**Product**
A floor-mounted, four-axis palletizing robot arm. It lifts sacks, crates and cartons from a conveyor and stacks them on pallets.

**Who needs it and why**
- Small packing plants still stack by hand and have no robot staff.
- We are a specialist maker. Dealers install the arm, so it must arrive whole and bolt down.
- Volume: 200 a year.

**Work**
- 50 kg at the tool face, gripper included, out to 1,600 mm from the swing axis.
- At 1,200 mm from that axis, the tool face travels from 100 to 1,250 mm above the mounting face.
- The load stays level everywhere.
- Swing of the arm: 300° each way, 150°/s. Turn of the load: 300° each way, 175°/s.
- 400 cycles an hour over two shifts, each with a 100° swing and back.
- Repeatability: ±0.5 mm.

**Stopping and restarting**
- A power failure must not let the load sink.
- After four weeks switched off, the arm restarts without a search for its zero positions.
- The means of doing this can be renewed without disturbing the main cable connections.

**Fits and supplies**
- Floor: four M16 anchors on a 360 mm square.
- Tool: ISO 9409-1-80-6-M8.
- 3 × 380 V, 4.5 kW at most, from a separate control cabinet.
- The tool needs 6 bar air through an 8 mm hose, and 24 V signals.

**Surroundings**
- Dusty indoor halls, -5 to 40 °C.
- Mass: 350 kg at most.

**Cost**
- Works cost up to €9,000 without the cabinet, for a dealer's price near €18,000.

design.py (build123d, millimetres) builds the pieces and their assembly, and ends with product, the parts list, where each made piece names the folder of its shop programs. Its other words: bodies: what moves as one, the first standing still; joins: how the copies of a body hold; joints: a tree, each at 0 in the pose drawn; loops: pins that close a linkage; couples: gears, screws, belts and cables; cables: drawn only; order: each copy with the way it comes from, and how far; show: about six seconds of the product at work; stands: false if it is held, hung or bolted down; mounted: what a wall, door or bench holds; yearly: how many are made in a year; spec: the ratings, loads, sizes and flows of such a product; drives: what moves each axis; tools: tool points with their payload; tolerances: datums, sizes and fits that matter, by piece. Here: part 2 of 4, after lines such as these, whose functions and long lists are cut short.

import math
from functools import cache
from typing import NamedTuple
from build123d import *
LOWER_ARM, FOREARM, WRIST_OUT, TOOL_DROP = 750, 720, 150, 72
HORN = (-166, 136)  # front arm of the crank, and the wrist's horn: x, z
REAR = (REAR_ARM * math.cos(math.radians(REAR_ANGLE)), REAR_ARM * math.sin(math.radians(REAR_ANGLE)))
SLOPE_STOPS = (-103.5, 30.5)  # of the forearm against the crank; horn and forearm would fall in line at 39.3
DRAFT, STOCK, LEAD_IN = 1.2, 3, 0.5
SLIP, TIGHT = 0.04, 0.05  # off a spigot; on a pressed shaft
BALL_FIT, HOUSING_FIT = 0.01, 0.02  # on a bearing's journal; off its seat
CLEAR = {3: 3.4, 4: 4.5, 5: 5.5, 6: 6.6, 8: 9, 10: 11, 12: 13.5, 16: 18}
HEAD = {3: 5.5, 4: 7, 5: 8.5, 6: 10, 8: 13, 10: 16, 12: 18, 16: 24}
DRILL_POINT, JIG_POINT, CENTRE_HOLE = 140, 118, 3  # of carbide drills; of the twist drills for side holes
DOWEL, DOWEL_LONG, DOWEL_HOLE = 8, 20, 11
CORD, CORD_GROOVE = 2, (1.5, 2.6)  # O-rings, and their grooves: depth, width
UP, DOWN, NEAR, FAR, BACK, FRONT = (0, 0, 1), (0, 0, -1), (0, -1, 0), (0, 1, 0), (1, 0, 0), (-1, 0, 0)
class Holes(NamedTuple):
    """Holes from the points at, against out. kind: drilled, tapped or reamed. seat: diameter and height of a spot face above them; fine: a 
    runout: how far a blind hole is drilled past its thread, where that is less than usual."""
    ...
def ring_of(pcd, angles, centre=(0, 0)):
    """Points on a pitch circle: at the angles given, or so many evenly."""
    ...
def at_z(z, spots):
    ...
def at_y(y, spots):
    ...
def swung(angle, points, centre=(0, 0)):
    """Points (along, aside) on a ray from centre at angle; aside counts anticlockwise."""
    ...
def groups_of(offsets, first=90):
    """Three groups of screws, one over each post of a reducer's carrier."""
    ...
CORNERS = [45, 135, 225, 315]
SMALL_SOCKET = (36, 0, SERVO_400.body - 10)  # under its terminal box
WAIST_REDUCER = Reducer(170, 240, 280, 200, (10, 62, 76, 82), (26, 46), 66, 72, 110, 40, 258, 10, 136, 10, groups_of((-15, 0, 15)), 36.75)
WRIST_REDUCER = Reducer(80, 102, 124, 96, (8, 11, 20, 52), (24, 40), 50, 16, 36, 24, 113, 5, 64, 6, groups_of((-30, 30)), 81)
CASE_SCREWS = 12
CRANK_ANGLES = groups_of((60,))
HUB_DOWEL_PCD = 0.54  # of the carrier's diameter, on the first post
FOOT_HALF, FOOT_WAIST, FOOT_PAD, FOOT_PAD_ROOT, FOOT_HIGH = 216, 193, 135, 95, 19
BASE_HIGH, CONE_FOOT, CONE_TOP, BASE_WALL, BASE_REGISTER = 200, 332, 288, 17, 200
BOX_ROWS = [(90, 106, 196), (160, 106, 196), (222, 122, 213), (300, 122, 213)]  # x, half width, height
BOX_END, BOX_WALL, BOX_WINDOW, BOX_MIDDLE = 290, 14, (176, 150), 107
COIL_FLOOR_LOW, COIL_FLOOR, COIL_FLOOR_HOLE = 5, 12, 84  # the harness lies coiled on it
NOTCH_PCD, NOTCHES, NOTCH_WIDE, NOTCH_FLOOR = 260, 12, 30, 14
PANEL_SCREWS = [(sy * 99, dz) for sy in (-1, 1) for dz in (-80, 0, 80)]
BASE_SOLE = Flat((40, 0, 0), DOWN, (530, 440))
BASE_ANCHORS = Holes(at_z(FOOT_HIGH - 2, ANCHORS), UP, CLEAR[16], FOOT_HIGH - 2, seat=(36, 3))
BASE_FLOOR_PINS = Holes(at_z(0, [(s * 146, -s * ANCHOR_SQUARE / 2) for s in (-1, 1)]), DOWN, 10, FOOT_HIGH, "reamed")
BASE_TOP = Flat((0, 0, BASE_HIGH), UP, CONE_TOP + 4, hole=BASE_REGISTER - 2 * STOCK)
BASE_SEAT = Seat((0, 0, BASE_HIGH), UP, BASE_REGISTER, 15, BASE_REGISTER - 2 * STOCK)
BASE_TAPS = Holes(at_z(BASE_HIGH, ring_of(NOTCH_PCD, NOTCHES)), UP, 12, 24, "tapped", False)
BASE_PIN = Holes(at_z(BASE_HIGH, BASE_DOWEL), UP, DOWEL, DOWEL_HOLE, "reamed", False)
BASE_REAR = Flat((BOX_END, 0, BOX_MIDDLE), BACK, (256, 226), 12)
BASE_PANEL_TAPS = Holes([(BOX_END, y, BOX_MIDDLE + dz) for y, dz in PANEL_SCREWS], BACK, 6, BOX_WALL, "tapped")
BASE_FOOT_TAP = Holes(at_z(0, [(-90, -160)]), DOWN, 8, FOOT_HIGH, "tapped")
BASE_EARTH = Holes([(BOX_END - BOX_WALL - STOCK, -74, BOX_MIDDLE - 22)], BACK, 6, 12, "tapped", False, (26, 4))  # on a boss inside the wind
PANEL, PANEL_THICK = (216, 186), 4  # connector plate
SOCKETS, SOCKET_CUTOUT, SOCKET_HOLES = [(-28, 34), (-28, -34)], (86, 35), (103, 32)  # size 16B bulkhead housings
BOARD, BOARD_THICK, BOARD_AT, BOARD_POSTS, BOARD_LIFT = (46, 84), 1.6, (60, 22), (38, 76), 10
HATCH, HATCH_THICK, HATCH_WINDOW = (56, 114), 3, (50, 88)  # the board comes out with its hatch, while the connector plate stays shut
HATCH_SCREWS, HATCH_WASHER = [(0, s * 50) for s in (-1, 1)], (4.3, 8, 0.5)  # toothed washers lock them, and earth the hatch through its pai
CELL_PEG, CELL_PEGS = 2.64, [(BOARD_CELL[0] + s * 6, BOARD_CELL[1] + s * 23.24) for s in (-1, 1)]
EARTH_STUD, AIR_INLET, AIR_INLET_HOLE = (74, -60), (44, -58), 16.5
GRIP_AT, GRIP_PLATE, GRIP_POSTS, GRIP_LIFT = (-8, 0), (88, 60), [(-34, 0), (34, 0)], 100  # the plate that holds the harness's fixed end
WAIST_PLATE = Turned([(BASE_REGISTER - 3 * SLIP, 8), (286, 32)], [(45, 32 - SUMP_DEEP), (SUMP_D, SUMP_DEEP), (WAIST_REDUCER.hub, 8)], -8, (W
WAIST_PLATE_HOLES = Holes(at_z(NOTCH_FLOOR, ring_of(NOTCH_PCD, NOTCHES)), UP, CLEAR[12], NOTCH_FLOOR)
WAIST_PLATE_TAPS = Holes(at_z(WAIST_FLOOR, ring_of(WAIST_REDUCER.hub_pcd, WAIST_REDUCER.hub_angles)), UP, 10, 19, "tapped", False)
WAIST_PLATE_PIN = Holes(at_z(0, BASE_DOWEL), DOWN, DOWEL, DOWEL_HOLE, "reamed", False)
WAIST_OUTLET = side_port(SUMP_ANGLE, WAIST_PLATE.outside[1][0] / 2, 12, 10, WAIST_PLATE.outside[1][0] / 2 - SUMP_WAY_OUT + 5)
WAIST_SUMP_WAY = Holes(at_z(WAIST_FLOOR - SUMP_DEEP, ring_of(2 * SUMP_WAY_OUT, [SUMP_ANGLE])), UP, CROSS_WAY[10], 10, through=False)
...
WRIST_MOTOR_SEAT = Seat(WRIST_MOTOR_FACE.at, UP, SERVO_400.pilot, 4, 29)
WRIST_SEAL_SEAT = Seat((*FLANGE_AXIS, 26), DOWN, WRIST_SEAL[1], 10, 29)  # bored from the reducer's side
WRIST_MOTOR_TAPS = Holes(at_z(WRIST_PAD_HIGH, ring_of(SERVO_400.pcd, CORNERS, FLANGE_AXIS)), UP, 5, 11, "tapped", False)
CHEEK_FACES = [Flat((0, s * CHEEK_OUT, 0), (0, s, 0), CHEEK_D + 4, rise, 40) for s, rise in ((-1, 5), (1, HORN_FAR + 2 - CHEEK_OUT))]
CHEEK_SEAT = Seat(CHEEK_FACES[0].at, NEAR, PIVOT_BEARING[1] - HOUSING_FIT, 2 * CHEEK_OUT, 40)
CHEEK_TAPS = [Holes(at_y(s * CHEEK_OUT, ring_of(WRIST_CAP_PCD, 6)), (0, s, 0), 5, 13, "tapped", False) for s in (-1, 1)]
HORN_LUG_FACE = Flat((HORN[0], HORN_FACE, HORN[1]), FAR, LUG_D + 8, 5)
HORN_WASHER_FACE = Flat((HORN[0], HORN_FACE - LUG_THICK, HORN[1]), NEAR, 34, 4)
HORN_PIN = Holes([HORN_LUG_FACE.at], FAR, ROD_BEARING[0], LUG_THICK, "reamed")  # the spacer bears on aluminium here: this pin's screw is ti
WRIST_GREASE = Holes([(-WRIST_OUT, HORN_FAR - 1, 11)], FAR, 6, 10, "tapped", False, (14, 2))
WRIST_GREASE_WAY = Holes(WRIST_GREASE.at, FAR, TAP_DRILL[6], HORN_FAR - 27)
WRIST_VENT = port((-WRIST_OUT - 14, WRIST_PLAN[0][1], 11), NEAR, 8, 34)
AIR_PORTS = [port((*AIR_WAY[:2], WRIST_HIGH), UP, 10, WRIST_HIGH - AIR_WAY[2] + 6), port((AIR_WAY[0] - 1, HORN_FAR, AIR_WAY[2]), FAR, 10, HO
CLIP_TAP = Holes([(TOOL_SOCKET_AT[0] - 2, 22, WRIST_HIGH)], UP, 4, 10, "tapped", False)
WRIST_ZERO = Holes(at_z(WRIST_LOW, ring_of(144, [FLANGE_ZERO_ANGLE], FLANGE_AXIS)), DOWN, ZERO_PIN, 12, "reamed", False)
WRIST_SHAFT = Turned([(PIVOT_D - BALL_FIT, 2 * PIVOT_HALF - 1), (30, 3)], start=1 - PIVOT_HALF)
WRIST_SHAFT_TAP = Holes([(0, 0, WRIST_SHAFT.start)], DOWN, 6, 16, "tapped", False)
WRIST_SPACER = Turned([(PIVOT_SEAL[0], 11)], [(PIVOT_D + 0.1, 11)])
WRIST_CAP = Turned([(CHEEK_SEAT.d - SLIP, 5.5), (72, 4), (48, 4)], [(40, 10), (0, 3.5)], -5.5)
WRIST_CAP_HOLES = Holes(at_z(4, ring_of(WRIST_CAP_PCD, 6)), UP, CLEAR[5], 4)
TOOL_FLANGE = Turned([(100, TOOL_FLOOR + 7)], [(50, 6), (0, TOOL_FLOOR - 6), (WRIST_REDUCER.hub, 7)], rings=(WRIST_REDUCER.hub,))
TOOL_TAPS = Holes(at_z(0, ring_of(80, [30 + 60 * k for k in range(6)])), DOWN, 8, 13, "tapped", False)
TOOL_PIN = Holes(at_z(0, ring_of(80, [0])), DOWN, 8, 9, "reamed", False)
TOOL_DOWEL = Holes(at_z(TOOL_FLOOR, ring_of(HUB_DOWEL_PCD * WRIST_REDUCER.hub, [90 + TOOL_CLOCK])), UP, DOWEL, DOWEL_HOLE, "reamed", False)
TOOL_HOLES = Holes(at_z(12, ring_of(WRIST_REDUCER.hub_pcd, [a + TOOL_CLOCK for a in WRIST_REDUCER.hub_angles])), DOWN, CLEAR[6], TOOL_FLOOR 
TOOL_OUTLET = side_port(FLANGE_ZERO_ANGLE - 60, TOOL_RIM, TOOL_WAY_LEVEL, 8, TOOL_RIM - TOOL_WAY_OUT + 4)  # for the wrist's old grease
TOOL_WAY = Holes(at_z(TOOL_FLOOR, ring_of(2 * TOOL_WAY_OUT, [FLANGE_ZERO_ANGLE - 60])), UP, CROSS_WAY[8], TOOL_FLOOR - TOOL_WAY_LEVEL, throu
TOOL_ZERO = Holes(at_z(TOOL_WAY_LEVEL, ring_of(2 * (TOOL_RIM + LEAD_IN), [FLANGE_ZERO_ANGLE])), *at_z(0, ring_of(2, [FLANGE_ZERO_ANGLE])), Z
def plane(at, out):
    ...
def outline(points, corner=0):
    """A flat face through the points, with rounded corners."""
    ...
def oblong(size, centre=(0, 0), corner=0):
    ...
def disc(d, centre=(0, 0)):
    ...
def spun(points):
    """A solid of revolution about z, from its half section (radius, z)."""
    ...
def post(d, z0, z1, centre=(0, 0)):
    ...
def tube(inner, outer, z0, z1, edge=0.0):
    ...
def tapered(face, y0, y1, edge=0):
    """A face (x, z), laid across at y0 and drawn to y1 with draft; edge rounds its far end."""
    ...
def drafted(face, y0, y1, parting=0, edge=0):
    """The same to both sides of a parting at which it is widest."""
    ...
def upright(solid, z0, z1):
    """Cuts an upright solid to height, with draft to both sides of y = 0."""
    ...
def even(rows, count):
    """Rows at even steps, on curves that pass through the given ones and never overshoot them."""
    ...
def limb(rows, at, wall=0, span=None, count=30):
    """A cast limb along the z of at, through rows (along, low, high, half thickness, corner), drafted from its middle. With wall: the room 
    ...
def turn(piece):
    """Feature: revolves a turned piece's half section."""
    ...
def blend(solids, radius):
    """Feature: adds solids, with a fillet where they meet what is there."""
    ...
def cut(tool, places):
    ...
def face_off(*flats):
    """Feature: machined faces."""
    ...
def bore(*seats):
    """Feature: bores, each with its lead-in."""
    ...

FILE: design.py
def drill(*patterns):
    """Feature: drilled, tapped and reamed holes with their spot faces."""
    for h in patterns:
        r, core = h.d / 2, h.drill / 2
        mouth = [(0, h.seat[1]), (h.seat[0] / 2, h.seat[1]), (h.seat[0] / 2, 0)] if h.seat else [(0, 0)]
        mouth += [(r + LEAD_IN, 0), (r, -LEAD_IN)] if h.kind == "reamed" else [(r, 0)]
        point = [(core, -h.depth), (core, -h.drilled_depth)] * (core < r) + [(0, -h.drilled_depth - core / math.tan(math.radians(h.point / 2)))]
        cut(spun(mouth + [(r, -h.depth)] + ([(0, -h.depth)] if h.through else point)), [plane(p, h.out) for p in h.at])


def gear_outline(teeth):
    """Involute teeth of 20 degrees, one of them on the x axis."""
    pitch_r = MODULE * teeth / 2
    base, tip, root = pitch_r * math.cos(math.radians(20)), pitch_r + MODULE, pitch_r - 1.25 * MODULE
    involute = lambda r: math.tan(math.acos(min(base / r, 1))) - math.acos(min(base / r, 1))
    half = lambda r: (math.pi * MODULE / 2 - BACKLASH) / (2 * pitch_r) + involute(pitch_r) - involute(r)
    polar = lambda r, a: Vector(r * math.cos(a), r * math.sin(a))
    low = root + 0.35 * MODULE
    flank = [(root, half(low) + 0.27 * MODULE / root), (root + 0.1 * MODULE, half(low) + 0.09 * MODULE / root)] + [(r, half(r)) for r in (low + (tip - low) * k / 5 for k in range(6))]
    edges = []
    for k in range(teeth):
        a, step = 2 * math.pi * k / teeth, 2 * math.pi / teeth
        up, down = [polar(r, a - t) for r, t in flank], [polar(r, a + t) for r, t in flank[::-1]]
        edges += [Edge.make_spline(up), Edge.make_three_point_arc(up[-1], polar(tip, a), down[0]), Edge.make_spline(down),
                  Edge.make_three_point_arc(down[-1], polar(root, a + step / 2), polar(root, a + step - flank[0][1]))]
    return Face(Wire(edges))


# ================================================================ Castings
def foot_outline():
    quarter = [(FOOT_WAIST, FOOT_PAD_ROOT), (FOOT_HALF, FOOT_PAD), (FOOT_HALF, FOOT_HALF), (FOOT_PAD, FOOT_HALF), (FOOT_PAD_ROOT, FOOT_WAIST)]
    return outline([tuple(Vector(p).rotate(Axis.Z, 90 * k))[:2] for k in range(4) for p in quarter], 10)


def rear_box(wall, bottom):
    sections = []
    for x, half, high in even(BOX_ROWS, 12):
        half, high = half - wall, high - wall
        lean = high * math.tan(math.radians(DRAFT))
        face = outline([(-half - lean / 2, bottom), (half + lean / 2, bottom), (half - lean / 2, high), (-half + lean / 2, high)])
        sections.append(Plane.YZ.offset(x).location * face.fillet_2d(16 - wall / 2, [v for v in face.vertices() if v.Y > 0]).outer_wire())
    return Solid.make_loft(sections)


@cache
def base_outside():
    with BuildPart() as base:
        slope = (CONE_FOOT - CONE_TOP) / 2 / (BASE_HIGH - FOOT_HIGH)
        add(spun([(0, -40), *((CONE_TOP / 2 + slope * (BASE_HIGH - z), z) for z in (-40, BASE_HIGH + 40)), (0, BASE_HIGH + 40)]))
        blend(rear_box(0, -60), 12)
        split(bisect_by=Plane.XY.offset(-STOCK))
        extrude(Pos(0, 0, BASE_HIGH + STOCK) * disc(CONE_TOP + 50), 50, dir=UP, mode=Mode.SUBTRACT)
        foot = Solid.extrude_taper(Pos(0, 0, -STOCK) * foot_outline(), (0, 0, FOOT_HIGH + STOCK), 3 * DRAFT)
        add(foot.fillet(3, foot.faces().sort_by(Axis.Z)[-1].edges()))
        add(post(CONE_FOOT + 16, FOOT_HIGH - 1, FOOT_HIGH + 7) - Solid.make_torus(CONE_FOOT / 2 + 8.2, 9, Plane((0, 0, FOOT_HIGH + 9.1))))
        split(bisect_by=Plane((BOX_END + 1.7, 0, BOX_ROWS[-1][2]), z_dir=(1, 0, math.tan(math.radians(1.05)))), keep=Keep.BOTTOM)
    return base.part


@cache
def base_room():
    """The core's shape: cone over the harness's floor, rear box, and window with the earth boss"""
    mouth = BASE_SEAT.was / 2
    with BuildPart() as room:
        add(rear_box(BASE_WALL, -STOCK))
        split(bisect_by=Plane.YZ.offset(BOX_END - BOX_WALL), keep=Keep.BOTTOM)
        add(post(CONE_TOP + 4, BASE_HIGH - 40, BASE_HIGH + 20), mode=Mode.SUBTRACT)
        add(spun([(0, -STOCK), (CONE_FOOT / 2 - BASE_WALL + 2, -STOCK), (CONE_TOP / 2 - BASE_WALL + 5, BASE_HIGH - 44), (CONE_TOP / 2 - BASE_WALL, BASE_HIGH - 37),
                  (mouth + 14, BASE_HIGH - 34), (mouth + 8, BASE_HIGH - 16), (mouth, BASE_HIGH - 13), (mouth, BASE_HIGH + 10), (0, BASE_HIGH + 10)]))
        add(tube(COIL_FLOOR_HOLE, CONE_FOOT - BASE_WALL, COIL_FLOOR_LOW, COIL_FLOOR), mode=Mode.SUBTRACT)
        x, y, z = BASE_EARTH.at[0]
        extrude(Plane.YZ.offset(x - 22).location * oblong((60, 22), (y - 19, z), 8), 22 + STOCK, dir=BACK, mode=Mode.SUBTRACT)
        extrude(Plane.YZ.offset(BOX_END - BOX_WALL).location * oblong(BOX_WINDOW, (0, BOX_MIDDLE), 16), 29, dir=BACK)
    return room.part


@cache
def make_base():
    with BuildPart() as base:
        add(base_outside())
        add(base_room(), mode=Mode.SUBTRACT)
        face_off(BASE_SOLE, BASE_TOP, BASE_REAR)
        bore(BASE_SEAT)
        drill(BASE_ANCHORS, BASE_FLOOR_PINS, BASE_TAPS, BASE_PIN, BASE_PANEL_TAPS, BASE_FOOT_TAP, BASE_EARTH)
    return base.part


def turntable_pockets():
    pockets = [Solid.extrude(plane((0, PEDESTAL_NEAR + PEDESTAL_WALL, 0), NEAR).location * outline(points), (0, DRUM_FAR - PEDESTAL_NEAR - 2 * PEDESTAL_WALL, 0))
               for points in (FRONT_POCKET, REAR_POCKET)]
    return [pocket.fillet(6, pocket.edges()) for pocket in pockets]


def pedestal_root():
    """A fillet along each side of the pedestal, on the gear housing."""
    r, low = PEDESTAL_ROOT, DECK_HIGH - 3
    with BuildPart() as root:
        with BuildSketch(Plane.YZ.offset(PEDESTAL[4][0] + 1)):
            Polygon((PEDESTAL_NEAR - r, low - 12), (DRUM_FAR + r, low - 12), (DRUM_FAR + r, low), (DRUM_FAR - 3, low + r + 3), (PEDESTAL_NEAR + 2, low + r + 3), (PEDESTAL_NEAR - r, low), align=None)
            with Locations((PEDESTAL_NEAR - r, low + r + 2), (DRUM_FAR - 1 + r, low + r + 2)):
                Circle(r + 1, mode=Mode.SUBTRACT)
        extrude(amount=-DECK_D / 2)
        add(post(DECK_D - 24, 0, 2 * DECK_HIGH), mode=Mode.INTERSECT)
    return root.part


def gear_room():
    """The waist's gear chamber, with the way of the cable tube and the pinion's pocket"""
    r, (d, high), neck = TABLE_REGISTER.was / 2, GEAR_ROOM, TABLE_SEAL_SEAT.was / 2
    chamber = spun([(0, -10), (r, -10), (r, TABLE_REGISTER.depth + 3), (d / 2, high - 4), (d / 2 - 4, high), (neck, high), (neck, MOTOR_PAD_HIGH + 12), (0, MOTOR_PAD_HIGH + 12)])
    return chamber.fuse(post(PINION_ROOM, TABLE_REGISTER.depth - 1, MOTOR_PAD_HIGH + 12, (WAIST_MOTOR_OUT, 0)))


@cache
def turntable_casting():
    sole, motor = -STOCK - 2, (WAIST_MOTOR_OUT, 0)
    with BuildPart() as table:
        add(drafted(outline(PEDESTAL), PEDESTAL_NEAR, DRUM_FAR - 1, edge=4))
        add(turntable_pockets(), mode=Mode.SUBTRACT)
        # Flange, gear housing and the pad of the waist motor; the pedestal runs into the housing with a fillet
        rim, deck, (boss, top) = TABLE_D / 2, DECK_D / 2, (CENTRE_BOSS[0] / 2, CENTRE_BOSS[1])
        section = outline([(0, -20), (rim, -20), (rim, TABLE_THICK + 3), (deck, TABLE_THICK + 6), (deck - 7, DECK_HIGH - 2), (boss, DECK_HIGH + 3), (boss - 2, top - 2), (0, top + 3)])
        section = section.fillet_2d(4, [v for v in section.vertices() if 0 < v.X < rim])
        add(upright(Solid.revolve(Plane.XZ.location * section, 360, Axis.Z), sole, top + 10))
        add(pedestal_root())
        add(upright(post(PINION_BOSS, -20, 60, motor), sole + 1, MOTOR_PAD_LOW + 5))
        add(drafted(oblong((MOTOR_PAD + 2, MOTOR_PAD_HIGH + STOCK + 1 - MOTOR_PAD_LOW), (WAIST_MOTOR_OUT, (MOTOR_PAD_HIGH + STOCK + 1 + MOTOR_PAD_LOW) / 2), 3), -MOTOR_PAD / 2, MOTOR_PAD / 2, edge=2))
        # Wall for the rod bracket
        add(tapered(oblong((BRACKET_PAD[0] + 2, BRACKET_PAD_LEVEL + BRACKET_PAD[1] / 2 - 12), (0, (BRACKET_PAD_LEVEL + BRACKET_PAD[1] / 2 + 12) / 2), 6), BRACKET_FACE - BRACKET_WALL, BRACKET_FACE - 2))
        add(tapered(oblong((BRACKET_PAD[0], BRACKET_PAD[1] - 2), (0, BRACKET_PAD_LEVEL), 6), BRACKET_FACE - 4, BRACKET_FACE + STOCK))
        # Shoulder drum, and the block for its buffers
        add(drafted(disc(DRUM_D, SHOULDER), DRUM_NEAR, DRUM_FAR, edge=3))
        faces = [swung(angle, [(along, aside) for along in BLOCK_REACH], SHOULDER) for angle, aside in BLOCK_FACES]
        add(tapered(outline(faces[0] + faces[1][::-1], 3), BLOCK_ROOT, BLOCK_FAR))
        slope, r, R = math.tan(math.radians(1.5 * DRAFT)), DRUM_SEAT.was / 2, DRUM_BORE / 2
        floor, rim = -DRUM_FLOOR + STOCK, -DRUM_NEAR + 1
        cut(spun([(0, -40), (r + 40 * slope, -40), (r, 0), (r + floor * slope, floor), (R - 2, floor), (R, floor + 2), (R + (rim - floor) * slope, rim), (0, rim)]), [plane((SHOULDER[0], 0, SHOULDER[1]), NEAR)])
        add(gear_room(), mode=Mode.SUBTRACT)
    return table.part


@cache
def make_turntable():
    with BuildPart() as table:
        add(turntable_casting())
        face_off(TABLE_SOLE, TABLE_MOTOR_FACE, DRUM_FACE, TABLE_BRACKET_FACE, TABLE_CLAMP_FACE)
        cut(post(SCALLOP_D, 0, SCALLOP_HIGH), at_z(TABLE_THICK, ring_of(SCALLOP_PCD, TABLE_SCREW_ANGLES)))
        bore(TABLE_REGISTER, TABLE_BEARING_SEAT, TABLE_SEAL_SEAT, TABLE_MOTOR_SEAT, DRUM_SEAT)
        drill(TABLE_HOLES, TABLE_PIN, TABLE_ZERO, TABLE_MOTOR_TAPS, TABLE_GREASE, TABLE_GREASE_WAY, DRUM_TAPS, DRUM_ZERO, TABLE_BRACKET_TAPS, TABLE_BRACKET_PINS, TABLE_CLAMP_TAPS, *BLOCK_TAPS)
    return table.part


def lower_arm_limb(wall=0, span=None):
    return limb([(z, -half, half, (ARM_FAR - ARM_NEAR) / 2, corner) for z, half, corner in ARM_ROWS], Plane((0, ARM_PARTING, 0)), wall, span)


def dog(k):
    """The front (0) or rear (1) dog, drawn from the parting."""
    return tapered(outline(swung(DOG_ANGLES[k], [(along, (2 * k - 1) * behind) for along, behind in DOG]), 5), ARM_PARTING, DOG_NEAR, 2)


def dog_slope():
    """The front dog's far side slopes from its tip back to the hub."""
    tip, rise, run = at_y(DOG_TIP_FAR, swung(DOG_ANGLES[0], DOG[1:2])), ARM_PARTING - DOG_TIP_FAR, DOG[1][0] - ARM_HUB / 2
    return Plane(*tip, z_dir=at_y(run, ring_of(2 * rise, [DOG_ANGLES[0] - 9]))[0])


@cache
def lower_arm_outside():
    with BuildPart() as arm:
        add(lower_arm_limb())
        blend(drafted(disc(ARM_HUB), ARM_HUB_NEAR - STOCK, COVER_LEVEL + STOCK, ARM_PARTING), 3.5)
        add(drafted(disc(ELBOW_HUB, ELBOW), ELBOW_HUB_NEAR - STOCK, ARM_FAR + 2, ARM_PARTING, edge=3))
        add(tapered(disc(STUB_BOSS, ELBOW), ARM_FAR, STUB_FACE + STOCK))
        # The notched shelf over the drum, the shoulder's dogs, the flats for the elbow's buffers, and the ear for its gauge pin
        shelf = oblong(SHELF, (0, SHELF_LEVEL), 4) - oblong(SHELF_NOTCH, (SHELF_NOTCH[0] / 2, SHELF_LEVEL - SHELF[1] / 2), 3)
        add(tapered(shelf.face(), ARM_NEAR + 8, SHELF_NEAR))
        add([dog(0).split(dog_slope(), Keep.BOTTOM), dog(1)])
        add(drafted(oblong(FLANK_PAD, (0, FLANK_PAD_LEVEL), 3), *FLANK_PAD_Y, ARM_PARTING))
        add(drafted(oblong(ZERO_EAR, (0, LOWER_ARM + ELBOW_HUB / 2 + 3), 8), ARM_NEAR, ARM_PARTING + 4, ARM_PARTING))
        add(tapered(disc(ARM_SEAT.d - 2 * STOCK), ARM_HUB_NEAR - STOCK - 1, SHOULDER_OUTPUT - STOCK), mode=Mode.SUBTRACT)
        add(tapered(disc(ARM_TOP_SEAT.d - 2 * STOCK, ELBOW), ELBOW_HUB_NEAR - STOCK - 1, ELBOW_OUTPUT - STOCK), mode=Mode.SUBTRACT)
    return arm.part


@cache
def elbow_cup(prints=30):
    """The small core's shape: the cup of the upper hub, round three ribs and the stub's boss"""
    with BuildPart() as room:
        add(tapered(disc(ELBOW_CUP + 2, ELBOW), STUB_FACE + STOCK, ELBOW_CUP_FLOOR + STOCK, 5))
        add(tapered(disc(STUB_BOSS + 2, ELBOW), ELBOW_CUP_FLOOR, STUB_FACE + STOCK + 1), mode=Mode.SUBTRACT)
        for angle in CRANK_ANGLES:
            add(tapered(Pos(*ELBOW) * Rot(0, 0, angle) * oblong((ELBOW_CUP / 2, RIB + 2), (ELBOW_CUP / 4 + 8, 0)), ELBOW_CUP_FLOOR, ARM_FAR - 8), mode=Mode.SUBTRACT)
        add(tapered(disc(ELBOW_CUP + 2, ELBOW), STUB_FACE + STOCK, ARM_FAR + prints))
        add(tapered(disc(STUB_SEAT.was + 4, ELBOW), STUB_FACE + STOCK, ELBOW_OUTPUT - STOCK))
    return room.part


@cache
def lower_arm_room(prints=30):
    """The main core's shape: the cup of the lower hub, the hollow limb, and the holes by which it is held."""
    with BuildPart() as room:
        add(tapered(disc(ARM_CUP + 2), COVER_LEVEL + STOCK, ARM_CUP_FLOOR + STOCK, 5))
        add(tapered(disc(ARM_CUP + 2), COVER_LEVEL + STOCK, ARM_FAR + prints))
        add(lower_arm_limb(ARM_WALL, (100, 665)))
        extrude(Pos(0, 0, 60) * oblong((64, 42), (0, ARM_PARTING + 8), 14), 70)
        for z in ARM_CORE_HOLES:
            add(drafted(disc(ARM_CORE_HOLE + 2, (0, z)), ARM_NEAR - prints, ARM_FAR + prints, ARM_PARTING))
        reach = 60 + prints
        for z, way, d in ((ARM_FRONT_LEVEL, FRONT, ARM_FRONT_HOLE), (ARM_CABLE_LEVEL, BACK, CONDUIT_HOLE)):
            add(plane((0, ARM_PARTING, z), way).location * spun([(0, 0), (d / 2, 0), (d / 2, reach), (0, reach + 4)]))
    return room.part


@cache
def make_lower_arm():
    with BuildPart() as arm:
        add(lower_arm_outside())
        add(lower_arm_room(), mode=Mode.SUBTRACT)
        add(elbow_cup(), mode=Mode.SUBTRACT)
        face_off(ARM_FACE, ARM_TOP_FACE, STUB_BOSS_FACE, COVER_FACE)
        bore(ARM_SEAT, ARM_TOP_SEAT, STUB_HEAD_SEAT, STUB_SEAT)
        drill(ARM_HOLES, ARM_PIN, ARM_TOP_HOLES, ARM_TOP_PIN, ARM_EARTH, COVER_TAPS, DOG_ZERO, DOG_TAPS, EAR_ZERO, *ARM_OUTLETS[0], *ARM_OUTLETS[1])
    return arm.part


def forearm_limb(wall=0, span=None):
    return limb(FOREARM_ROWS, Plane((0, 0, 0), x_dir=UP, z_dir=(-1, 0, 0)), wall, span, 36)


def post_outline(points, k, corner):
    """An outline of the front (0) or rear (1) post."""
    ray, side = POST_RAYS[k]
    return outline(swung(ray, [(along, side * aside) for along, aside in points]), corner)


@cache
def forearm_outside():
    with BuildPart() as arm:
        add(forearm_limb())
        blend(drafted(disc(ELBOW_DRUM), ELBOW_DRUM_NEAR, ELBOW_DRUM_FAR, edge=2), 5)
        add(drafted(disc(TIP_D + 1, (-FOREARM, 0)), -TIP_HALF - STOCK, TIP_HALF + STOCK))
        # The posts stand on feet that tie them to the drum; the front one leaves the conduit's hole free
        add(drafted(post_outline(POST_FOOT, 1, 8), -16, ELBOW_DRUM_FAR - 2, edge=3))
        add(tapered(post_outline(POST_FOOT, 0, 8), POST_ROOT, ELBOW_DRUM_FAR - 2, 3))
        add([tapered(post_outline(POST, k, 4), 0, POST_FAR).split(Plane.XZ.offset(-POST_ROOT - 2), Keep.BOTTOM) for k in (0, 1)])
        add(tapered(Rot(0, 0, DRUM_PAD_ANGLE) * oblong(DRUM_PAD, (ELBOW_DRUM / 2 - 2, 0), 2), 0, ELBOW_DRUM_NEAR + 2))
        for x in FOREARM_PADS:
            add(Pos(x, 0, FOREARM_PAD_LEVEL) * spun([(0, -12), (FOREARM_PAD / 2 + 3, -12), (FOREARM_PAD / 2 - 1, 0), (0, 1)]))
        slope, r, R = math.tan(math.radians(1.5 * DRAFT)), FOREARM_SEAT.was / 2, ELBOW_DRUM_BORE / 2
        cut(spun([(0, -60), (R, -60), (R - 2, -ELBOW_RING - 4), (R - 6, -ELBOW_RING), (r + ELBOW_RING * slope, -ELBOW_RING), (r, 0), (r + 0.1, STOCK - ELBOW_FLOOR),
                  (R - 1, STOCK - ELBOW_FLOOR), (R, STOCK - ELBOW_FLOOR + 1), (R + 48 * slope, 50), (0, 50)]), [plane((0, 0, 0), NEAR)])
    return arm.part


@cache
def forearm_room(prints=25):
    """The core's shape: the hollow limb, the holes by which it is held, and the cables' ways."""
    with BuildPart() as room:
        add(forearm_limb(FOREARM_WALL, (115, 680)))
        for x, z, d in FOREARM_CORE_HOLES:
            add(drafted(disc(d + 1, (x, z)), -35 - prints, 35 + prints))
        add(tapered(post_outline(POST_FOOT, 0, 8), POST_ROOT - 4, ELBOW_DRUM_FAR), mode=Mode.SUBTRACT)
        r = CONDUIT_HOLE / 2
        add(Pos(CONDUIT_AT, 0, 0) * spun([(0, 30), (r, 30), (r, 62 + prints), (0, 66 + prints)]))
        add(upright(Solid.extrude(oblong(NECK_SLOT, (NECK_SLOT_AT, 0), 9), (0, 0, 100)), 20, 58 + prints))
    return room.part

@cache
def make_forearm():
    with BuildPart() as arm:
        add(forearm_outside())
        add(forearm_room(), mode=Mode.SUBTRACT)
        face_off(FOREARM_FACE, *TIP_FACES)
        with BuildSketch(plane(BRANCH_AT, NEAR)):
            SlotOverall(*BRANCH_SLOT)
        extrude(amount=-ELBOW_DRUM_NEAR, mode=Mode.SUBTRACT)
        bore(FOREARM_SEAT, TIP_SEAT)
        drill(FOREARM_TAPS, FOREARM_PAD_TAPS, FOREARM_ZERO, *POST_TAPS, *POST_TIP_TAPS)
    return arm.part


def horn_outline(inset=0):
    """Front and back run from the body up to the round eye."""
    feet = [Vector(x - HORN[0], -HORN[1]) for x in (HORN_FRONT, HORN_HEEL)]
    front, back = ring_of(2 * HORN_EYE, [math.degrees(math.atan2(v.Y, v.X) + s * math.acos(HORN_EYE / v.length)) for s, v in zip((-1, 1), feet)], HORN)
    sides = Wire.make_polygon([front, (HORN_FRONT, 0), (HORN_HEEL, 0), back], close=False)
    face = Face(Wire([*sides.edges(), Edge.make_three_point_arc(back, (HORN[0], HORN[1] + HORN_EYE), front)]))
    return Face(face.outer_wire().offset_2d(-inset, Kind.INTERSECTION)) if inset else face


def wrist_hollows():
    """What the cores leave free: the fork's gap, the pivot's bore and the reducer's chamber."""
    r, seat = WRIST_SEAT.was / 2, WRIST_SOLE + WRIST_SEAT.depth
    return [Solid.extrude(Pos(0, 0, -45) * oblong((2 * FORK_DEEP + 10, 2 * CHEEK_IN), (5, 0), 8), (0, 0, 90)),
            drafted(disc(CHEEK_SEAT.was + 3), -CHEEK_OUT - 25, CHEEK_OUT + 35),
            Pos(*FLANGE_AXIS) * spun([(0, -45), (r, -45), (r, seat - STOCK), (42, seat - STOCK), (40, 18), (35, 23), (24, WRIST_SEAL_SEAT.at[2]), (WRIST_SEAL_SEAT.was / 2, WRIST_SEAL_SEAT.at[2]), (WRIST_SEAL_SEAT.was / 2, 55), (0, 55)])]


@cache
def wrist_outside():
    with BuildPart() as wrist:
        # Horn: a rim round a sunk web with a window, and the lug for the rod's pin
        add(tapered(horn_outline(), HORN_NEAR, HORN_FAR, 3))
        add(tapered((horn_outline(HORN_RIM) - disc(HORN_ROOT)).face(), HORN_NEAR - 1, HORN_FAR - HORN_WEB, 3), mode=Mode.SUBTRACT)
        add(tapered(outline(HORN_WINDOW, 10), HORN_FAR + 1, HORN_NEAR), mode=Mode.SUBTRACT)
        add(tapered(disc(LUG_D + 4, HORN), HORN_FAR - 2, HORN_FACE + STOCK))
        # Body, with the fork's bosses, the reducer's seat below and the motor's pad above
        add(upright(Solid.extrude(Pos(0, 0, -40) * outline(WRIST_PLAN, 5), (0, 0, 80)), WRIST_LOW, WRIST_HIGH))
        add(drafted(disc(CHEEK_D + 2), -CHEEK_OUT - STOCK, CHEEK_OUT + STOCK))
        add(upright(post(WRIST_REDUCER.flange + 2, -50, 0, FLANGE_AXIS), WRIST_SOLE - STOCK - 1, WRIST_LOW + 3))
        add(upright(post(100, 0, 50, FLANGE_AXIS), 10, WRIST_HIGH + 10))
        blend(upright(Solid.extrude(oblong((WRIST_PAD, WRIST_PAD), FLANGE_AXIS, 14), (0, 0, 60)), 15, WRIST_PAD_HIGH + STOCK), 4)
        # Gusset at the front of the horn
        with BuildSketch(Plane.YZ.offset(HORN_FRONT + 0.5)):
            with BuildLine():
                foot = Polyline((HORN_NEAR + 2, 72), (HORN_NEAR + 2, 10), (0, 10), (0, WRIST_HIGH))
                RadiusArc(foot @ 1, foot @ 0, -62)
            make_face()
        extrude(amount=HORN_RIM)
    return wrist.part


@cache
def wrist_casting():
    with BuildPart() as wrist:
        add(wrist_outside())
        add(wrist_hollows(), mode=Mode.SUBTRACT)
    return wrist.part


@cache
def make_wrist_body():
    with BuildPart() as wrist:
        add(wrist_casting())
        face_off(WRIST_UNDERSIDE, WRIST_MOTOR_FACE, *CHEEK_FACES, HORN_LUG_FACE, HORN_WASHER_FACE)
        bore(WRIST_SEAT, WRIST_MOTOR_SEAT, WRIST_SEAL_SEAT, CHEEK_SEAT, CHEEK_SEAT._replace(at=CHEEK_FACES[1].at, out=FAR, depth=1))
        drill(WRIST_TAPS, WRIST_MOTOR_TAPS, *CHEEK_TAPS, HORN_PIN, WRIST_GREASE, WRIST_GREASE_WAY, *WRIST_VENT, *AIR_PORTS[0], *AIR_PORTS[1], CLIP_TAP, WRIST_ZERO)
    return wrist.part


@cache
def crank_casting():
    triangle = outline([(0, 0), REAR, HORN])
    window = triangle.fillet_2d(12, [v for v in triangle.vertices() if v.Y > 1])
    window = window.fillet_2d(110, [window.vertices().sort_by(Axis.Y)[0]])
    near, far = CRANK_PARTING - CRANK_THICK / 2, CRANK_PARTING + CRANK_THICK / 2
    front_arm = swung(math.degrees(math.atan2(HORN[1], HORN[0])), [(0, -5), (math.hypot(*HORN), -5), (math.hypot(*HORN), CRANK_BAR), (0, CRANK_BAR)])
    with BuildPart() as crank:
        add(drafted(Face(triangle.outer_wire().offset_2d(CRANK_BAR)), near, far, CRANK_PARTING, edge=4))
        add(tapered(outline(front_arm), CRANK_PARTING, far + CRANK_RIB, 4))
        add([tapered(Face(window.outer_wire().offset_2d(0.5)), y, CRANK_PARTING) for y in (near - CRANK_RIB - 1, far + CRANK_RIB + 1)], mode=Mode.SUBTRACT)
        blend([drafted(disc(LUG_D, lug), LUG_NEAR - STOCK, y + STOCK, CRANK_PARTING) for lug, y in CRANK_LUGS], 3)
        blend(drafted(disc(CRANK_HUB), LUG_NEAR - STOCK, CRANK_HUB_FAR + STOCK, CRANK_PARTING), 4.5)
        # The tail: a neck from the hub, and a head that reaches down between the forearm's posts
        head = TAIL[0] + TAIL[1]
        middle = sum(ray - slope for (ray, _), slope in zip(POST_RAYS, SLOPE_STOPS)) / 2
        add(drafted(outline(swung(middle, [(10, -30), (104, -36), (104, 36), (10, 30)])), near + 1, far - 1, CRANK_PARTING))
        add(drafted(outline(head, 2), TAIL_NEAR, far, CRANK_PARTING))
        r, rise = CRANK_SEAT.was / 2, CRANK_PARTING - LUG_NEAR + 2 * STOCK
        cut(spun([(0, -40), (r + 1.5, -40), (r, 0), (r + 1, rise), (0, rise)]), [plane((0, CRANK_PARTING, 0), NEAR)])
    return crank.part


@cache
def make_crank():
    with BuildPart() as crank:
        add(crank_casting())
        face_off(*CRANK_FACES, *CRANK_HUB_FACES)
        bore(CRANK_SEAT, CRANK_RELIEF, CRANK_SEAL_SEAT, CRANK_OPENING)
        drill(CRANK_PINS, CRANK_SINK, CRANK_FRONT_SINK, CRANK_TAPS)
    return crank.part


@cache
def rod_bracket_casting():
    half, low, high = BRACKET_PAD[0] / 2 + 2, BRACKET_PAD_LEVEL - BRACKET_PAD[1] / 2 - 1, BRACKET_PAD_LEVEL + BRACKET_PAD[1] / 2 + 2
    blade = [(-half, low), (half, low), (half, high + 20), (LUG[0] + BRACKET_NECK, LUG[1]), (LUG[0] - BRACKET_NECK, LUG[1]), (-half, high + 20)]
    with BuildPart() as bracket:
        add(drafted(outline(blade, 8), LUG_PARTING - BRACKET_THICK / 2, LUG_PARTING + BRACKET_THICK / 2, LUG_PARTING, edge=3))
        blend(drafted(disc(LUG_D, LUG), LUG_NEAR - STOCK, LUG_FAR + STOCK, LUG_PARTING), 4)
        add(tapered(oblong((BRACKET_PAD[0] + 1, BRACKET_PAD[1] - 1), (0, BRACKET_PAD_LEVEL), 7), LUG_PARTING - 4, BRACKET_FACE - STOCK))
        blend(tapered(oblong((RIB + 4, BRACKET_GUSSET), (0, high - 10 + BRACKET_GUSSET / 2), 5), LUG_PARTING - 4, BRACKET_FACE + 4)
            .split(Plane((0, BRACKET_FACE + 5, high), z_dir=(0, BRACKET_GUSSET - 20, 35))), 4)
    return bracket.part


@cache
def make_rod_bracket():
    with BuildPart() as bracket:
        add(rod_bracket_casting())
        face_off(BRACKET_SOLE, *BRACKET_LUG_FACES)
        drill(BRACKET_HOLES, BRACKET_PINS, BRACKET_PIN)
    return bracket.part


@cache
def rod_casting(length):
    rows = [(s, -high, high, half, 10) for s, high, half in ROD_FLARE + [(length - s, high, half) for s, high, half in ROD_FLARE[::-1]]]
    with BuildPart() as rod:
        add(limb(rows, Plane((0, 0, 0), x_dir=DOWN, z_dir=BACK), count=48))
        blend([drafted(disc(EYE_D + 1, (x, 0)), -EYE_WIDE / 2 - STOCK, EYE_WIDE / 2 + STOCK) for x in (0, length)], 2.2)
        r = UPPER_EYES[0].seat.was / 2
        cut(spun([(0, -22), (r + 0.8, -22), (r, 0), (r + 0.8, 22), (0, 22)]), [plane((x, 0, 0), NEAR) for x in (0, length)])
    return rod.part


def rod(eyes):
    with BuildPart() as link:
        add(rod_casting(eyes[1].x))
        for eye in eyes:
            face_off(*eye.faces)
            bore(eye.seat, eye.opening)
            drill(eye.taps)
    return link.part


@cache
def make_upper_rod():
    return rod(UPPER_EYES)


@cache
def make_rear_rod():
    return rod(REAR_EYES)


# ================================================================ Turned pieces
def turned_piece(shape, *holes, centred=False):
    with BuildPart() as piece:
        turn(shape)
        drill(*holes)
        if centred:
            add(spun([(0, shape.end - CENTRE_HOLE), (CENTRE_HOLE * math.tan(math.radians(30)), shape.end), (0, shape.end)]), mode=Mode.SUBTRACT)
    return piece.part


@cache
def make_waist_plate():
    with BuildPart() as plate:
        turn(WAIST_PLATE)
        with BuildSketch(Plane.XY.offset(NOTCH_FLOOR)):
            with PolarLocations(NOTCH_PCD / 2 + NOTCH_WIDE / 2, NOTCHES):
                SlotCenterToCenter(NOTCH_WIDE, NOTCH_WIDE)
        extrude(amount=WAIST_PLATE.end, mode=Mode.SUBTRACT)
        drill(WAIST_PLATE_HOLES, WAIST_PLATE_TAPS, WAIST_PLATE_PIN, WAIST_PLATE_ZERO, WAIST_SUMP_WAY, *WAIST_OUTLET)
    return plate.part


@cache
def make_cable_tube():
    return turned_piece(CABLE_TUBE)


def cut_teeth(teeth, wide):
    """Feature: hobs the gaps into a blank."""
    rim = disc(MODULE * (teeth + 4)) - gear_outline(teeth)
    extrude(Pos(0, 0, -1) * rim, wide + 1, dir=UP, mode=Mode.SUBTRACT)


@cache
def make_centre_gear():
    with BuildPart() as gear:
        turn(CENTRE_GEAR)
        cut_teeth(WHEEL_TEETH, GEAR_WIDE)
        drill(CENTRE_GEAR_HOLES)
    return gear.part


@cache
def make_waist_pinion():
    with BuildPart() as pinion:
        turn(WAIST_PINION)
        cut_teeth(PINION_TEETH, WAIST_PINION.outside[0][1])
        extrude(oblong(PINION_KEYWAY[::-1], (PINION_KEYWAY[1] / 2, 0)), WAIST_PINION.end, dir=UP, mode=Mode.SUBTRACT)
    return pinion.part


def motor_plate(size):
    with BuildPart() as plate:
        turn(size.turned)
        with BuildSketch(Plane.XY.offset(size.disc)):
            Circle(size.reducer.flange / 2)
            Rectangle(PAD_SQUARE, PAD_SQUARE, mode=Mode.SUBTRACT)
        extrude(amount=size.high, mode=Mode.SUBTRACT)
        drill(size.holes, size.taps, size.grease)
    return plate.part


@cache
def make_shoulder_motor_plate():
    return motor_plate(SHOULDER_PLATE)


@cache
def make_elbow_motor_plate():
    return motor_plate(ELBOW_PLATE)


@cache
def make_crank_stub():
    return turned_piece(CRANK_STUB, centred=True)


@cache
def make_crank_spacer():
    return turned_piece(CRANK_SPACER)


@cache
def make_crank_cap():
    return turned_piece(CRANK_CAP, CRANK_CAP_HOLES)


@cache
def make_rod_pin():
    return turned_piece(ROD_PIN, ROD_PIN_TAP)


@cache
def make_rear_rod_pin():
    return turned_piece(REAR_ROD_PIN, REAR_ROD_PIN_TAP)


@cache
def make_rod_spacer():
    return turned_piece(ROD_SPACER)


@cache
def make_rod_cap():
    return turned_piece(ROD_CAP, ROD_CAP_HOLES, ROD_CAP_TAP)


@cache
def make_wrist_shaft():
    return turned_piece(WRIST_SHAFT, WRIST_SHAFT_TAP)


@cache
def make_wrist_spacer():
    return turned_piece(WRIST_SPACER)


@cache
def make_wrist_cap():
    return turned_piece(WRIST_CAP, WRIST_CAP_HOLES)


@cache
def make_tool_flange():
    return turned_piece(TOOL_FLANGE, TOOL_TAPS, TOOL_PIN, TOOL_DOWEL, TOOL_HOLES, TOOL_WAY, *TOOL_OUTLET, TOOL_ZERO)


# ================================================================ Sheet pieces and the board
def grid(size, centre=(0, 0)):
    return [(centre[0] + sx * size[0] / 2, centre[1] + sy * size[1] / 2) for sx in (-1, 1) for sy in (-1, 1)]


SOCKET_SCREWS = [p for socket in SOCKETS for p in grid(SOCKET_HOLES, socket)]
PANEL_TAPS = [Holes(at_z(PANEL_THICK, SOCKET_SCREWS), UP, 4, PANEL_THICK, "tapped"), Holes(at_z(PANEL_THICK, [EARTH_STUD]), UP, 6, PANEL_THICK, "tapped"),
              Holes(at_z(PANEL_THICK, [(BOARD_AT[0] + x, BOARD_AT[1] + y) for x, y in HATCH_SCREWS]), UP, 4, PANEL_THICK, "tapped")]
HATCH_TAPS = Holes(at_z(HATCH_THICK, grid(BOARD_POSTS)), UP, 3, HATCH_THICK, "tapped")


@cache
def make_connector_plate():
    with BuildPart() as plate:
        with BuildSketch():
            RectangleRounded(*PANEL, 10)
            with Locations(*SOCKETS):
                RectangleRounded(*SOCKET_CUTOUT, 2, mode=Mode.SUBTRACT)
            with Locations(BOARD_AT):
                RectangleRounded(*HATCH_WINDOW, 2, mode=Mode.SUBTRACT)
            with Locations(AIR_INLET):
                Circle(AIR_INLET_HOLE / 2, mode=Mode.SUBTRACT)
            with Locations(*PANEL_SCREWS, *[(GRIP_AT[0] + x, GRIP_AT[1] + y) for x, y in GRIP_POSTS]):
                Circle(CLEAR[6] / 2, mode=Mode.SUBTRACT)
        extrude(amount=PANEL_THICK)
        drill(*PANEL_TAPS)
    return plate.part


@cache
def make_battery_hatch():
    with BuildPart() as hatch:
        with BuildSketch():
            RectangleRounded(*HATCH, 6)
            with Locations(*HATCH_SCREWS):
                Circle(CLEAR[4] / 2, mode=Mode.SUBTRACT)
        extrude(amount=HATCH_THICK)
        drill(HATCH_TAPS)
    return hatch.part


@cache
def make_grip_plate():
    with BuildPart() as plate:
        with BuildSketch():
            RectangleRounded(*GRIP_PLATE, 14)
            Circle(CLAMP_HOLE / 2, mode=Mode.SUBTRACT)
            with Locations(*GRIP_POSTS):
                Circle(CLEAR[6] / 2, mode=Mode.SUBTRACT)
        extrude(amount=CLAMP_THICK)
    return plate.part


@cache
def make_hub_cover():
    with BuildPart() as cover:
        with BuildSketch():
            Circle(COVER_D / 2)
            Circle(CONDUIT_HOLE / 2, mode=Mode.SUBTRACT)
            with PolarLocations(COVER_PCD / 2, len(COVER_TAPS.at)):
                Circle(CLEAR[5] / 2, mode=Mode.SUBTRACT)
        extrude(amount=COVER_THICK)
    return cover.part


@cache
def make_cable_bracket():
    with BuildPart() as bracket:
        with BuildSketch():
            with Locations((0, (CLAMP_OUT + 10 - CLAMP_WIDE / 2) / 2)):
                RectangleRounded(CLAMP_WIDE, CLAMP_OUT + 10 + CLAMP_WIDE / 2, 14)
            Circle(CLAMP_HOLE / 2, mode=Mode.SUBTRACT)
            with Locations(*[p[:2] for p in TABLE_CLAMP_TAPS.at]):
                Circle(CLEAR[6] / 2, mode=Mode.SUBTRACT)
        extrude(amount=CLAMP_THICK)
    return bracket.part


@cache
def make_battery_board():
    with BuildPart() as board:
        with BuildSketch():
            RectangleRounded(*BOARD, 2)
            with Locations(*grid(BOARD_POSTS)):
                Circle(1.6, mode=Mode.SUBTRACT)
            with Locations(*CELL_PEGS):
                Circle(CELL_PEG / 2, mode=Mode.SUBTRACT)
        extrude(amount=BOARD_THICK)
    return board.part


# ================================================================ Bought: servo motors, from the flange's face
def groove(d, z):
    """Feature: an O-ring's groove about z, in a spigot of diameter d."""
    add(tube(d - 2 * CORD_GROOVE[0], d + 2, z - CORD_GROOVE[1] / 2, z + CORD_GROOVE[1] / 2), mode=Mode.SUBTRACT)


def sockets(m):
    """Power, brake and encoder sockets of a large motor: place, and thread."""
    return [((0, -80, m.body - 42), 17), ((0, -80, m.body - 15), 12), ((0, -47, m.length - 9), 12)]


def motor_levels(m):
    """The stator begins and ends, the brake begins, the rear bearing begins, the encoder begins."""
    return (20, m.body - 40, m.body - 33, m.body + 3, m.body + 22) if m.frame > 100 else (12, m.body - 12, 0, m.body - 7, m.body + 4)


@cache
def make_motor_housing(m):
    k, large = m.frame / 130, m.frame > 100
    _, _, _, bearing, encoder = motor_levels(m)
    with BuildPart() as housing:
        with BuildSketch():
            Rectangle(m.frame, m.frame)
            Circle(m.pcd / 2 + 1.6 * m.screw, mode=Mode.INTERSECT)
            with Locations(*ring_of(m.pcd, CORNERS)):
                Circle(CLEAR[m.screw] / 2, mode=Mode.SUBTRACT)
        extrude(amount=m.flange)
        add(spun([(0, 0), (m.pilot / 2 - SLIP / 2, 0), (m.pilot / 2 - SLIP / 2, LEAD_IN - m.pilot_high), (m.pilot / 2 - LEAD_IN, -m.pilot_high),
                  (30 * k + 2, -m.pilot_high), (30 * k + 2, 1 - m.pilot_high), (0, 1 - m.pilot_high)]))
        with BuildSketch(Plane.XY.offset(m.flange)) as section:
            Rectangle(m.frame - 3 * k, m.frame - 3 * k)
            with Locations(*ring_of(m.pcd + 22 * k - HEAD[m.screw] - 2 + 14 * k, CORNERS)):
                Circle(18 * k, mode=Mode.SUBTRACT)
            Circle(m.pcd / 2 + 2, mode=Mode.INTERSECT)
        extrude(amount=(m.body - 30 if large else m.length) - m.flange)
        if large:
            # Cooling grooves, end shield, encoder cap and terminal box
            with BuildSketch(Plane.XY.offset(m.flange + 22)):
                with Locations(*[Rot(0, 0, a) * Pos(m.frame / 2 - 1.5, 7 * j) for a in (0, 90, 180) for j in range(-3, 4)]):
                    Rectangle(4, 3)
            extrude(amount=m.body - m.flange - 62, mode=Mode.SUBTRACT)
            add(spun([(0, m.body - 30), (63, m.body - 30), (63, m.body), (61, m.body + 5), (47, encoder), (42, encoder + 2), (39, m.length - 7), (33, m.length), (0, m.length)]))
            extrude(Pos(0, 0, m.body - 84) * oblong((50, 24), (0, -68), 5), 100, dir=UP)
            extrude(Pos(0, 0, encoder) * oblong((34, 20), (0, -37), 5), m.length - encoder - 1, dir=UP)
            for at, d in sockets(m):
                add(plane(at, NEAR).location * post(d, -1, 12))
            groove(m.pilot, -m.pilot_high / 2)
            # Seams of end shield and cap, and the heads of their screws
            add([tube(124, 130, m.body - 4, m.body - 3), tube(80, 90, encoder + 4, encoder + 5)], mode=Mode.SUBTRACT)
            for pcd, z, d in ((108, m.body + 9, 5), (80, encoder + 3, 4)):
                with Locations(*at_z(z, ring_of(pcd, CORNERS))):
                    Cylinder(HEAD[d] / 2 + 1, 2 * d + 24, align=(Align.CENTER, Align.CENTER, Align.MIN), mode=Mode.SUBTRACT)
                    add(make_screw(d, 1))
        else:
            chamfer(housing.faces().sort_by(Axis.Z)[-1].outer_wire().edges(), 1.5)
            extrude(Pos(0, 0, SMALL_SOCKET[2]) * oblong((17, 24), (m.frame / 2 + 5, 0), 3), 11, dir=UP)
            add(Pos(SMALL_SOCKET) * post(10, -8, 0))
        add(spun([(0, -m.pilot_high), (15 * k + 1, -m.pilot_high), (15 * k + 1, 0), (28 * k, 0), (28 * k, m.flange), (58 * k, m.flange), (58 * k, bearing - 2), (21 * k, bearing - 2),
                  (21 * k, bearing + 12 * k), (8 * k, bearing + 12 * k), (8 * k, encoder), (33 * k, encoder), (33 * k, m.length - 8 * k), (0, m.length - 8 * k)]), mode=Mode.SUBTRACT)
    return housing.part


@cache
def make_motor_stator(m):
    k, (z0, z1, *_) = m.frame / 130, motor_levels(m)
    return spun([(37 * k, z0), (40 * k, z0), (42 * k, z0 - 6 * k), (52 * k, z0 - 6 * k), (54 * k, z0), (58 * k, z0), (58 * k, z1), (54 * k, z1), (52 * k, z1 + 6 * k), (42 * k, z1 + 6 * k), (40 * k, z1), (37 * k, z1)])


@cache
def make_motor_rotor(m):
    k, (z0, z1, _, _, encoder) = m.frame / 130, motor_levels(m)
    r, tip = m.shaft / 2 - 0.005, -m.shaft_long
    with BuildPart() as rotor:
        add(spun([(0, tip), (r - LEAD_IN, tip), (r, tip + LEAD_IN), (r, -m.pilot_high), (15 * k + 0.9, -m.pilot_high), (15 * k + 0.9, z0), (36.2 * k, z0), (36.2 * k, z1),
                  (10 * k, z1), (10 * k, motor_levels(m)[3] + 11 * k), (4.5 * k, motor_levels(m)[3] + 11 * k), (4.5 * k, encoder + 14 * k), (0, encoder + 14 * k)]))
        add(key_place(m) * make_key(m), mode=Mode.SUBTRACT)
        add(post(end_screw(m), tip, tip + 16), mode=Mode.SUBTRACT)
    return rotor.part


def end_screw(m):
    return 6 if m.frame > 100 else 4


def key_place(m):
    return Pos(m.shaft / 2 - 0.6 * m.key[0], 0, 4 + m.key[1] / 2 - m.shaft_long) * Rot(0, 90, 0)


@cache
def make_key(m):
    with BuildPart() as key:
        with BuildSketch():
            SlotOverall(m.key[1], m.key[0])
        extrude(amount=m.key[0])
    return key.part


@cache
def make_motor_bearing(m, front):
    k, rear = m.frame / 130, motor_levels(m)[3]
    return tube(30 * k + 1.9, 56 * k, 0, m.flange - 1, 0.3) if front else tube(20 * k + 0.1, 42 * k, rear, rear + 12 * k, 0.3)


@cache
def make_motor_brake(m):
    z = motor_levels(m)[2]
    return spun([(11, z + 2), (44, z + 2), (44, z + 6), (40, z + 6), (40, z + 10), (50, z + 10), (50, m.body + 1), (11, m.body + 1)])


@cache
def make_motor_encoder(m):
    k, z = m.frame / 130, motor_levels(m)[4]
    return spun([(5 * k, z), (30 * k, z), (30 * k, z + 8 * k), (26 * k, z + 8 * k), (26 * k, z + 22 * k), (0, z + 22 * k), (0, z + 16 * k), (5 * k, z + 16 * k)])


@cache
def make_signal_plug():
    return spun([(6, 0), (8.5, 0), (8.5, 13), (7.5, 14), (7.5, 32), (9, 33), (9, 44), (6.5, 46), (6.5, 52), (3.2, 52), (3.2, 16), (0, 16), (0, 12), (6, 12)])


@cache
def make_wrist_plug():
    return spun([(5, 0), (6.5, 0), (6.5, 20), (6, 24), (4.6, 24), (4.6, 12), (0, 12), (0, 8), (5, 8)])


@cache
def make_power_plug():
    """An angled plug: its cable leaves along -y."""
    with BuildPart() as plug:
        add(spun([(0, 0), (12, 0), (12, 16), (10.5, 17), (10.5, 82), (7, 87), (0, 87)]))
        add(plane((0, 0, 76), NEAR).location * spun([(0, 0), (9.5, 0), (9.5, 28), (12, 29), (12, 48), (9.5, 50), (8, 76), (5.2, 76), (5.2, 40), (0, 40)]))
        add(post(17, 0, 12), mode=Mode.SUBTRACT)
    return plug.part


# ================================================================ Bought: cycloidal reducers
def race(g):
    """Diameter of the case's bore, and the width of a main bearing."""
    return (g.hub + min(g.body, g.pilot)) / 2, min(round(g.length / 7.5), g.discs[0] - g.levels[0] - 7)


def spur_level(g):
    return g.length - 12 if g is WAIST_REDUCER else 1.5

def case_holes(g):
    return ring_of(g.case_pcd, TABLE_SCREW_ANGLES if g is WAIST_REDUCER else CASE_SCREWS)


@cache
def make_reducer_case(g):
    (z0, z1, z2, z3), (a, b), room = g.levels, g.discs, race(g)[0] / 2
    body, pilot, flange = g.body / 2 - SLIP / 2, g.pilot / 2 - SLIP / 2, g.flange / 2
    with BuildPart() as case:
        add(spun([(room, z0), (body - 1, z0), (body, z0 + 1), (body, z1), (flange - 0.5, z1), (flange, z1 + 0.5), (flange, z2 - 0.5), (flange - 0.5, z2), (pilot, z2),
                  (pilot, z3 - 0.6), (pilot - 0.6, z3), (room, z3), (room, b + 1), (g.hub / 2 + 2, b + 1), (g.hub / 2 + 2, a - 1), (room, a - 1)]))
        groove(g.pilot, z3 - 3)
        cut(post(g.case_screw if g is WAIST_REDUCER else CLEAR[g.case_screw], z1, z2), case_holes(g))
        if g is WAIST_REDUCER:
            cut(post(DOWEL + SLIP, z2 - DOWEL_HOLE, z2), TABLE_DOWEL)
            cut(post(CLEAR[8], z1, z2), WAIST_ZERO)
            add(tube(g.body - 2, g.body + 2, z1 - 18, z1 - 16), mode=Mode.SUBTRACT)
    return case.part


def carrier_posts(g, play):
    r0, r1 = 0.62 * g.hub / 2 - play, 0.92 * g.hub / 2 + play
    sector = outline([*ring_of(2 * r0, [24 + play, 0, -24 - play]), *ring_of(2 * r1, [-24 - play, -12, 0, 12, 24 + play])])
    return [Rot(0, 0, a) * Pos(0, 0, g.discs[0]) * Solid.extrude(sector, (0, 0, g.discs[1] - g.discs[0])) for a in groups_of((0,))]


def journal(g):
    return round(g.hub / 9)


@cache
def make_reducer_carrier(g):
    (a, b), spur, r = g.discs, spur_level(g), g.hub / 2 - SLIP / 2
    with BuildPart() as carrier:
        add(spun([(g.bore / 2, 0), (r - 0.6, 0), (r, 0.6), (r, a), (g.bore / 2, a)]))
        add([tube(g.bore, 2 * r, b, g.length), *carrier_posts(g, 0)])
        groove(g.hub, 3.5)
        cut(post(journal(g), 0, g.length), ring_of(g.cranks, CRANK_ANGLES))
        cut(post(g.spur + 2, spur - 1.5, spur + 12 if g is WAIST_REDUCER else spur + g.length / 8 + 1), ring_of(g.cranks, CRANK_ANGLES))
        if g is WAIST_REDUCER:
            add(post(SLEEVE_BEARING[1], g.levels[2] + SLEEVE_BEARING_LEVELS[0], a), mode=Mode.SUBTRACT)
            cut(post(CLEAR[g.hub_screw], 0, g.length) + post(HEAD[g.hub_screw] + 2, g.length - 12, g.length), ring_of(g.hub_pcd, g.hub_angles))
        else:
            cut(post(g.hub_screw, 0, a - 4), ring_of(g.hub_pcd, g.hub_angles))
            cut(post(DOWEL + SLIP, 0, DOWEL_HOLE), ring_of(HUB_DOWEL_PCD * g.hub, [90]))
    return carrier.part


def disc_levels(g, k):
    (a, b), thick = g.discs, (g.discs[1] - g.discs[0]) / 2
    return a + k * thick + 0.3, a + (k + 1) * thick - 0.3


@cache
def make_reducer_disc(g, k):
    """The two discs run half a turn apart; their lobes and the ring's pins are left out"""
    shift, (z0, z1) = (1 - 2 * k) * 0.8, disc_levels(g, k)
    with BuildPart() as lobed:
        add(Pos(shift, 0) * tube(g.bore + 2, g.hub + 2, z0, z1))
        add(carrier_posts(g, 2), mode=Mode.SUBTRACT)
        cut(post(1.4 * journal(g), z0, z1), ring_of(g.cranks, CRANK_ANGLES, (shift, 0)))
    return lobed.part


@cache
def make_reducer_crankshaft(g):
    spur = spur_level(g)
    with BuildPart() as shaft:
        add(post(journal(g) - 0.1, 2, g.length - 2))
        add(post(g.spur, spur, spur + g.length / 8))
        add([post(1.4 * journal(g) - 0.1, *disc_levels(g, k), ((1 - 2 * k) * 0.8, 0)) for k in (0, 1)])
    return shaft.part


@cache
def make_main_bearing(g):
    return tube(g.hub + 0.06, race(g)[0], 0, race(g)[1], 0.4)


def bearing_places(g):
    return [Pos(0, 0, g.discs[0] - 1 - race(g)[1]), Pos(0, 0, g.discs[1] + 1)]


@cache
def make_input_gear(g, m, reach):
    """From the motor's flange down to the reducer's spur gears."""
    hub, r, seat = (INPUT_SEAL if m.frame > 100 else WRIST_SEAL)[0] / 2, (g.cranks - g.spur) / 2 - 0.3, -m.shaft_long - 1
    with BuildPart() as gear:
        add(spun([(m.shaft / 2, -m.pilot_high), (hub, -m.pilot_high), (hub, seat - 2), (hub - 2, seat - 5), (r, seat - 5), (r, -reach), (HEAD[end_screw(m)] / 2 + 0.5, -reach),
                  (HEAD[end_screw(m)] / 2 + 0.5, seat - 7), (CLEAR[end_screw(m)] / 2, seat - 7), (CLEAR[end_screw(m)] / 2, seat), (m.shaft / 2, seat)]))
        extrude(Pos(0, 0, seat) * oblong((m.shaft + m.key[0], m.key[0])).split(Plane.YZ), -seat, dir=UP, mode=Mode.SUBTRACT)
    return gear.part


@cache
def make_waist_input_sleeve():
    """The reducer's hollow input gear, from the turntable's underside."""
    g, (foot, upper), wide = WAIST_REDUCER, SLEEVE_BEARING_LEVELS, SLEEVE_BEARING[2]
    low, r, shank = spur_level(g) - g.levels[2], (g.cranks - g.spur) / 2 - 0.3, 32 - SLIP / 2
    push, seat = (SLEEVE_BEARING[0] - BALL_FIT) / 2, (SLEEVE_BEARING[0] + BALL_FIT) / 2
    with BuildPart() as sleeve:
        add(spun([(26, foot), (push - LEAD_IN, foot), (push, foot + LEAD_IN), (push, foot + wide), (shank, foot + wide), (shank, low), (r, low), (r, low + 10), (shank, low + 10), (shank, -2),
                  (46, -2), (46, GEAR_LEVEL), (shank, GEAR_LEVEL), (shank, upper), (seat, upper), (seat, upper + wide - LEAD_IN), (seat - LEAD_IN, upper + wide), (26, upper + wide)]))
        cut(post(6, -2, GEAR_LEVEL), ring_of(GEAR_PCD, 6))
    return sleeve.part


# ================================================================ Bought: bearings, seals, screws and fittings
@cache
def make_ball_ring(size, outer):
    d, D, wide = size
    split_at = d + (D - d) * 7 / 22
    return tube(split_at + 0.1, D, 0, wide, 0.6) if outer else tube(d, split_at, 0, wide, 0.6)


@cache
def make_sleeve_ring(outer):
    """A ring of the 61812; its balls are drawn as one with the inner ring"""
    d, D, wide = SLEEVE_BEARING
    pitch, ball = (d + D) / 2, (D - d) / 4
    balls = Solid.make_torus(pitch / 2, ball / 2 + SLIP * outer, Plane.XY.offset(wide / 2))
    return tube(pitch + 3, D, 0, wide, 0.3) - balls if outer else tube(d, pitch - 3, 0, wide, 0.3) + balls


@cache
def make_roller_ring(size, outer):
    """A tapered roller bearing: the cone's large end lies on z = 0, the cup's thick end at the top."""
    d, D, wide, cup = size
    r, R, s, proud = d / 2, D / 2, (D - d) / 2, wide - cup
    if outer:
        return spun([(R - 0.15 * s, proud), (R, proud), (R, wide - 1), (R - 1, wide), (R - 0.42 * s, wide)])
    return spun([(r + 1, 0), (r + 0.42 * s, 0), (r + 0.42 * s, 1.5), (R - 0.2 * s, 1.5), (R - 0.16 * s, proud), (R - 0.4 * s, wide - 1.4), (r + 0.3 * s, wide - 1.4), (r + 0.3 * s, wide), (r + 0.6, wide), (r, wide - 0.6), (r, 1)])


@cache
def make_lip_seal(size):
    d, D, wide = size
    r, R = d / 2, D / 2 + 0.15
    return spun([(r + 0.6, 0), (R - 0.6, 0), (R, 0.6), (R, wide), (R - 1.2, wide), (R - 1.2, 1.4), (r + 1.6, 1.4), (r + 1.6, wide - 1), (r + 0.5, wide - 1), (r - 0.55, wide - 2)])


@cache
def make_o_ring(d):
    return Solid.make_torus(d / 2 - CORD_GROOVE[0] + CORD / 2, CORD / 2)
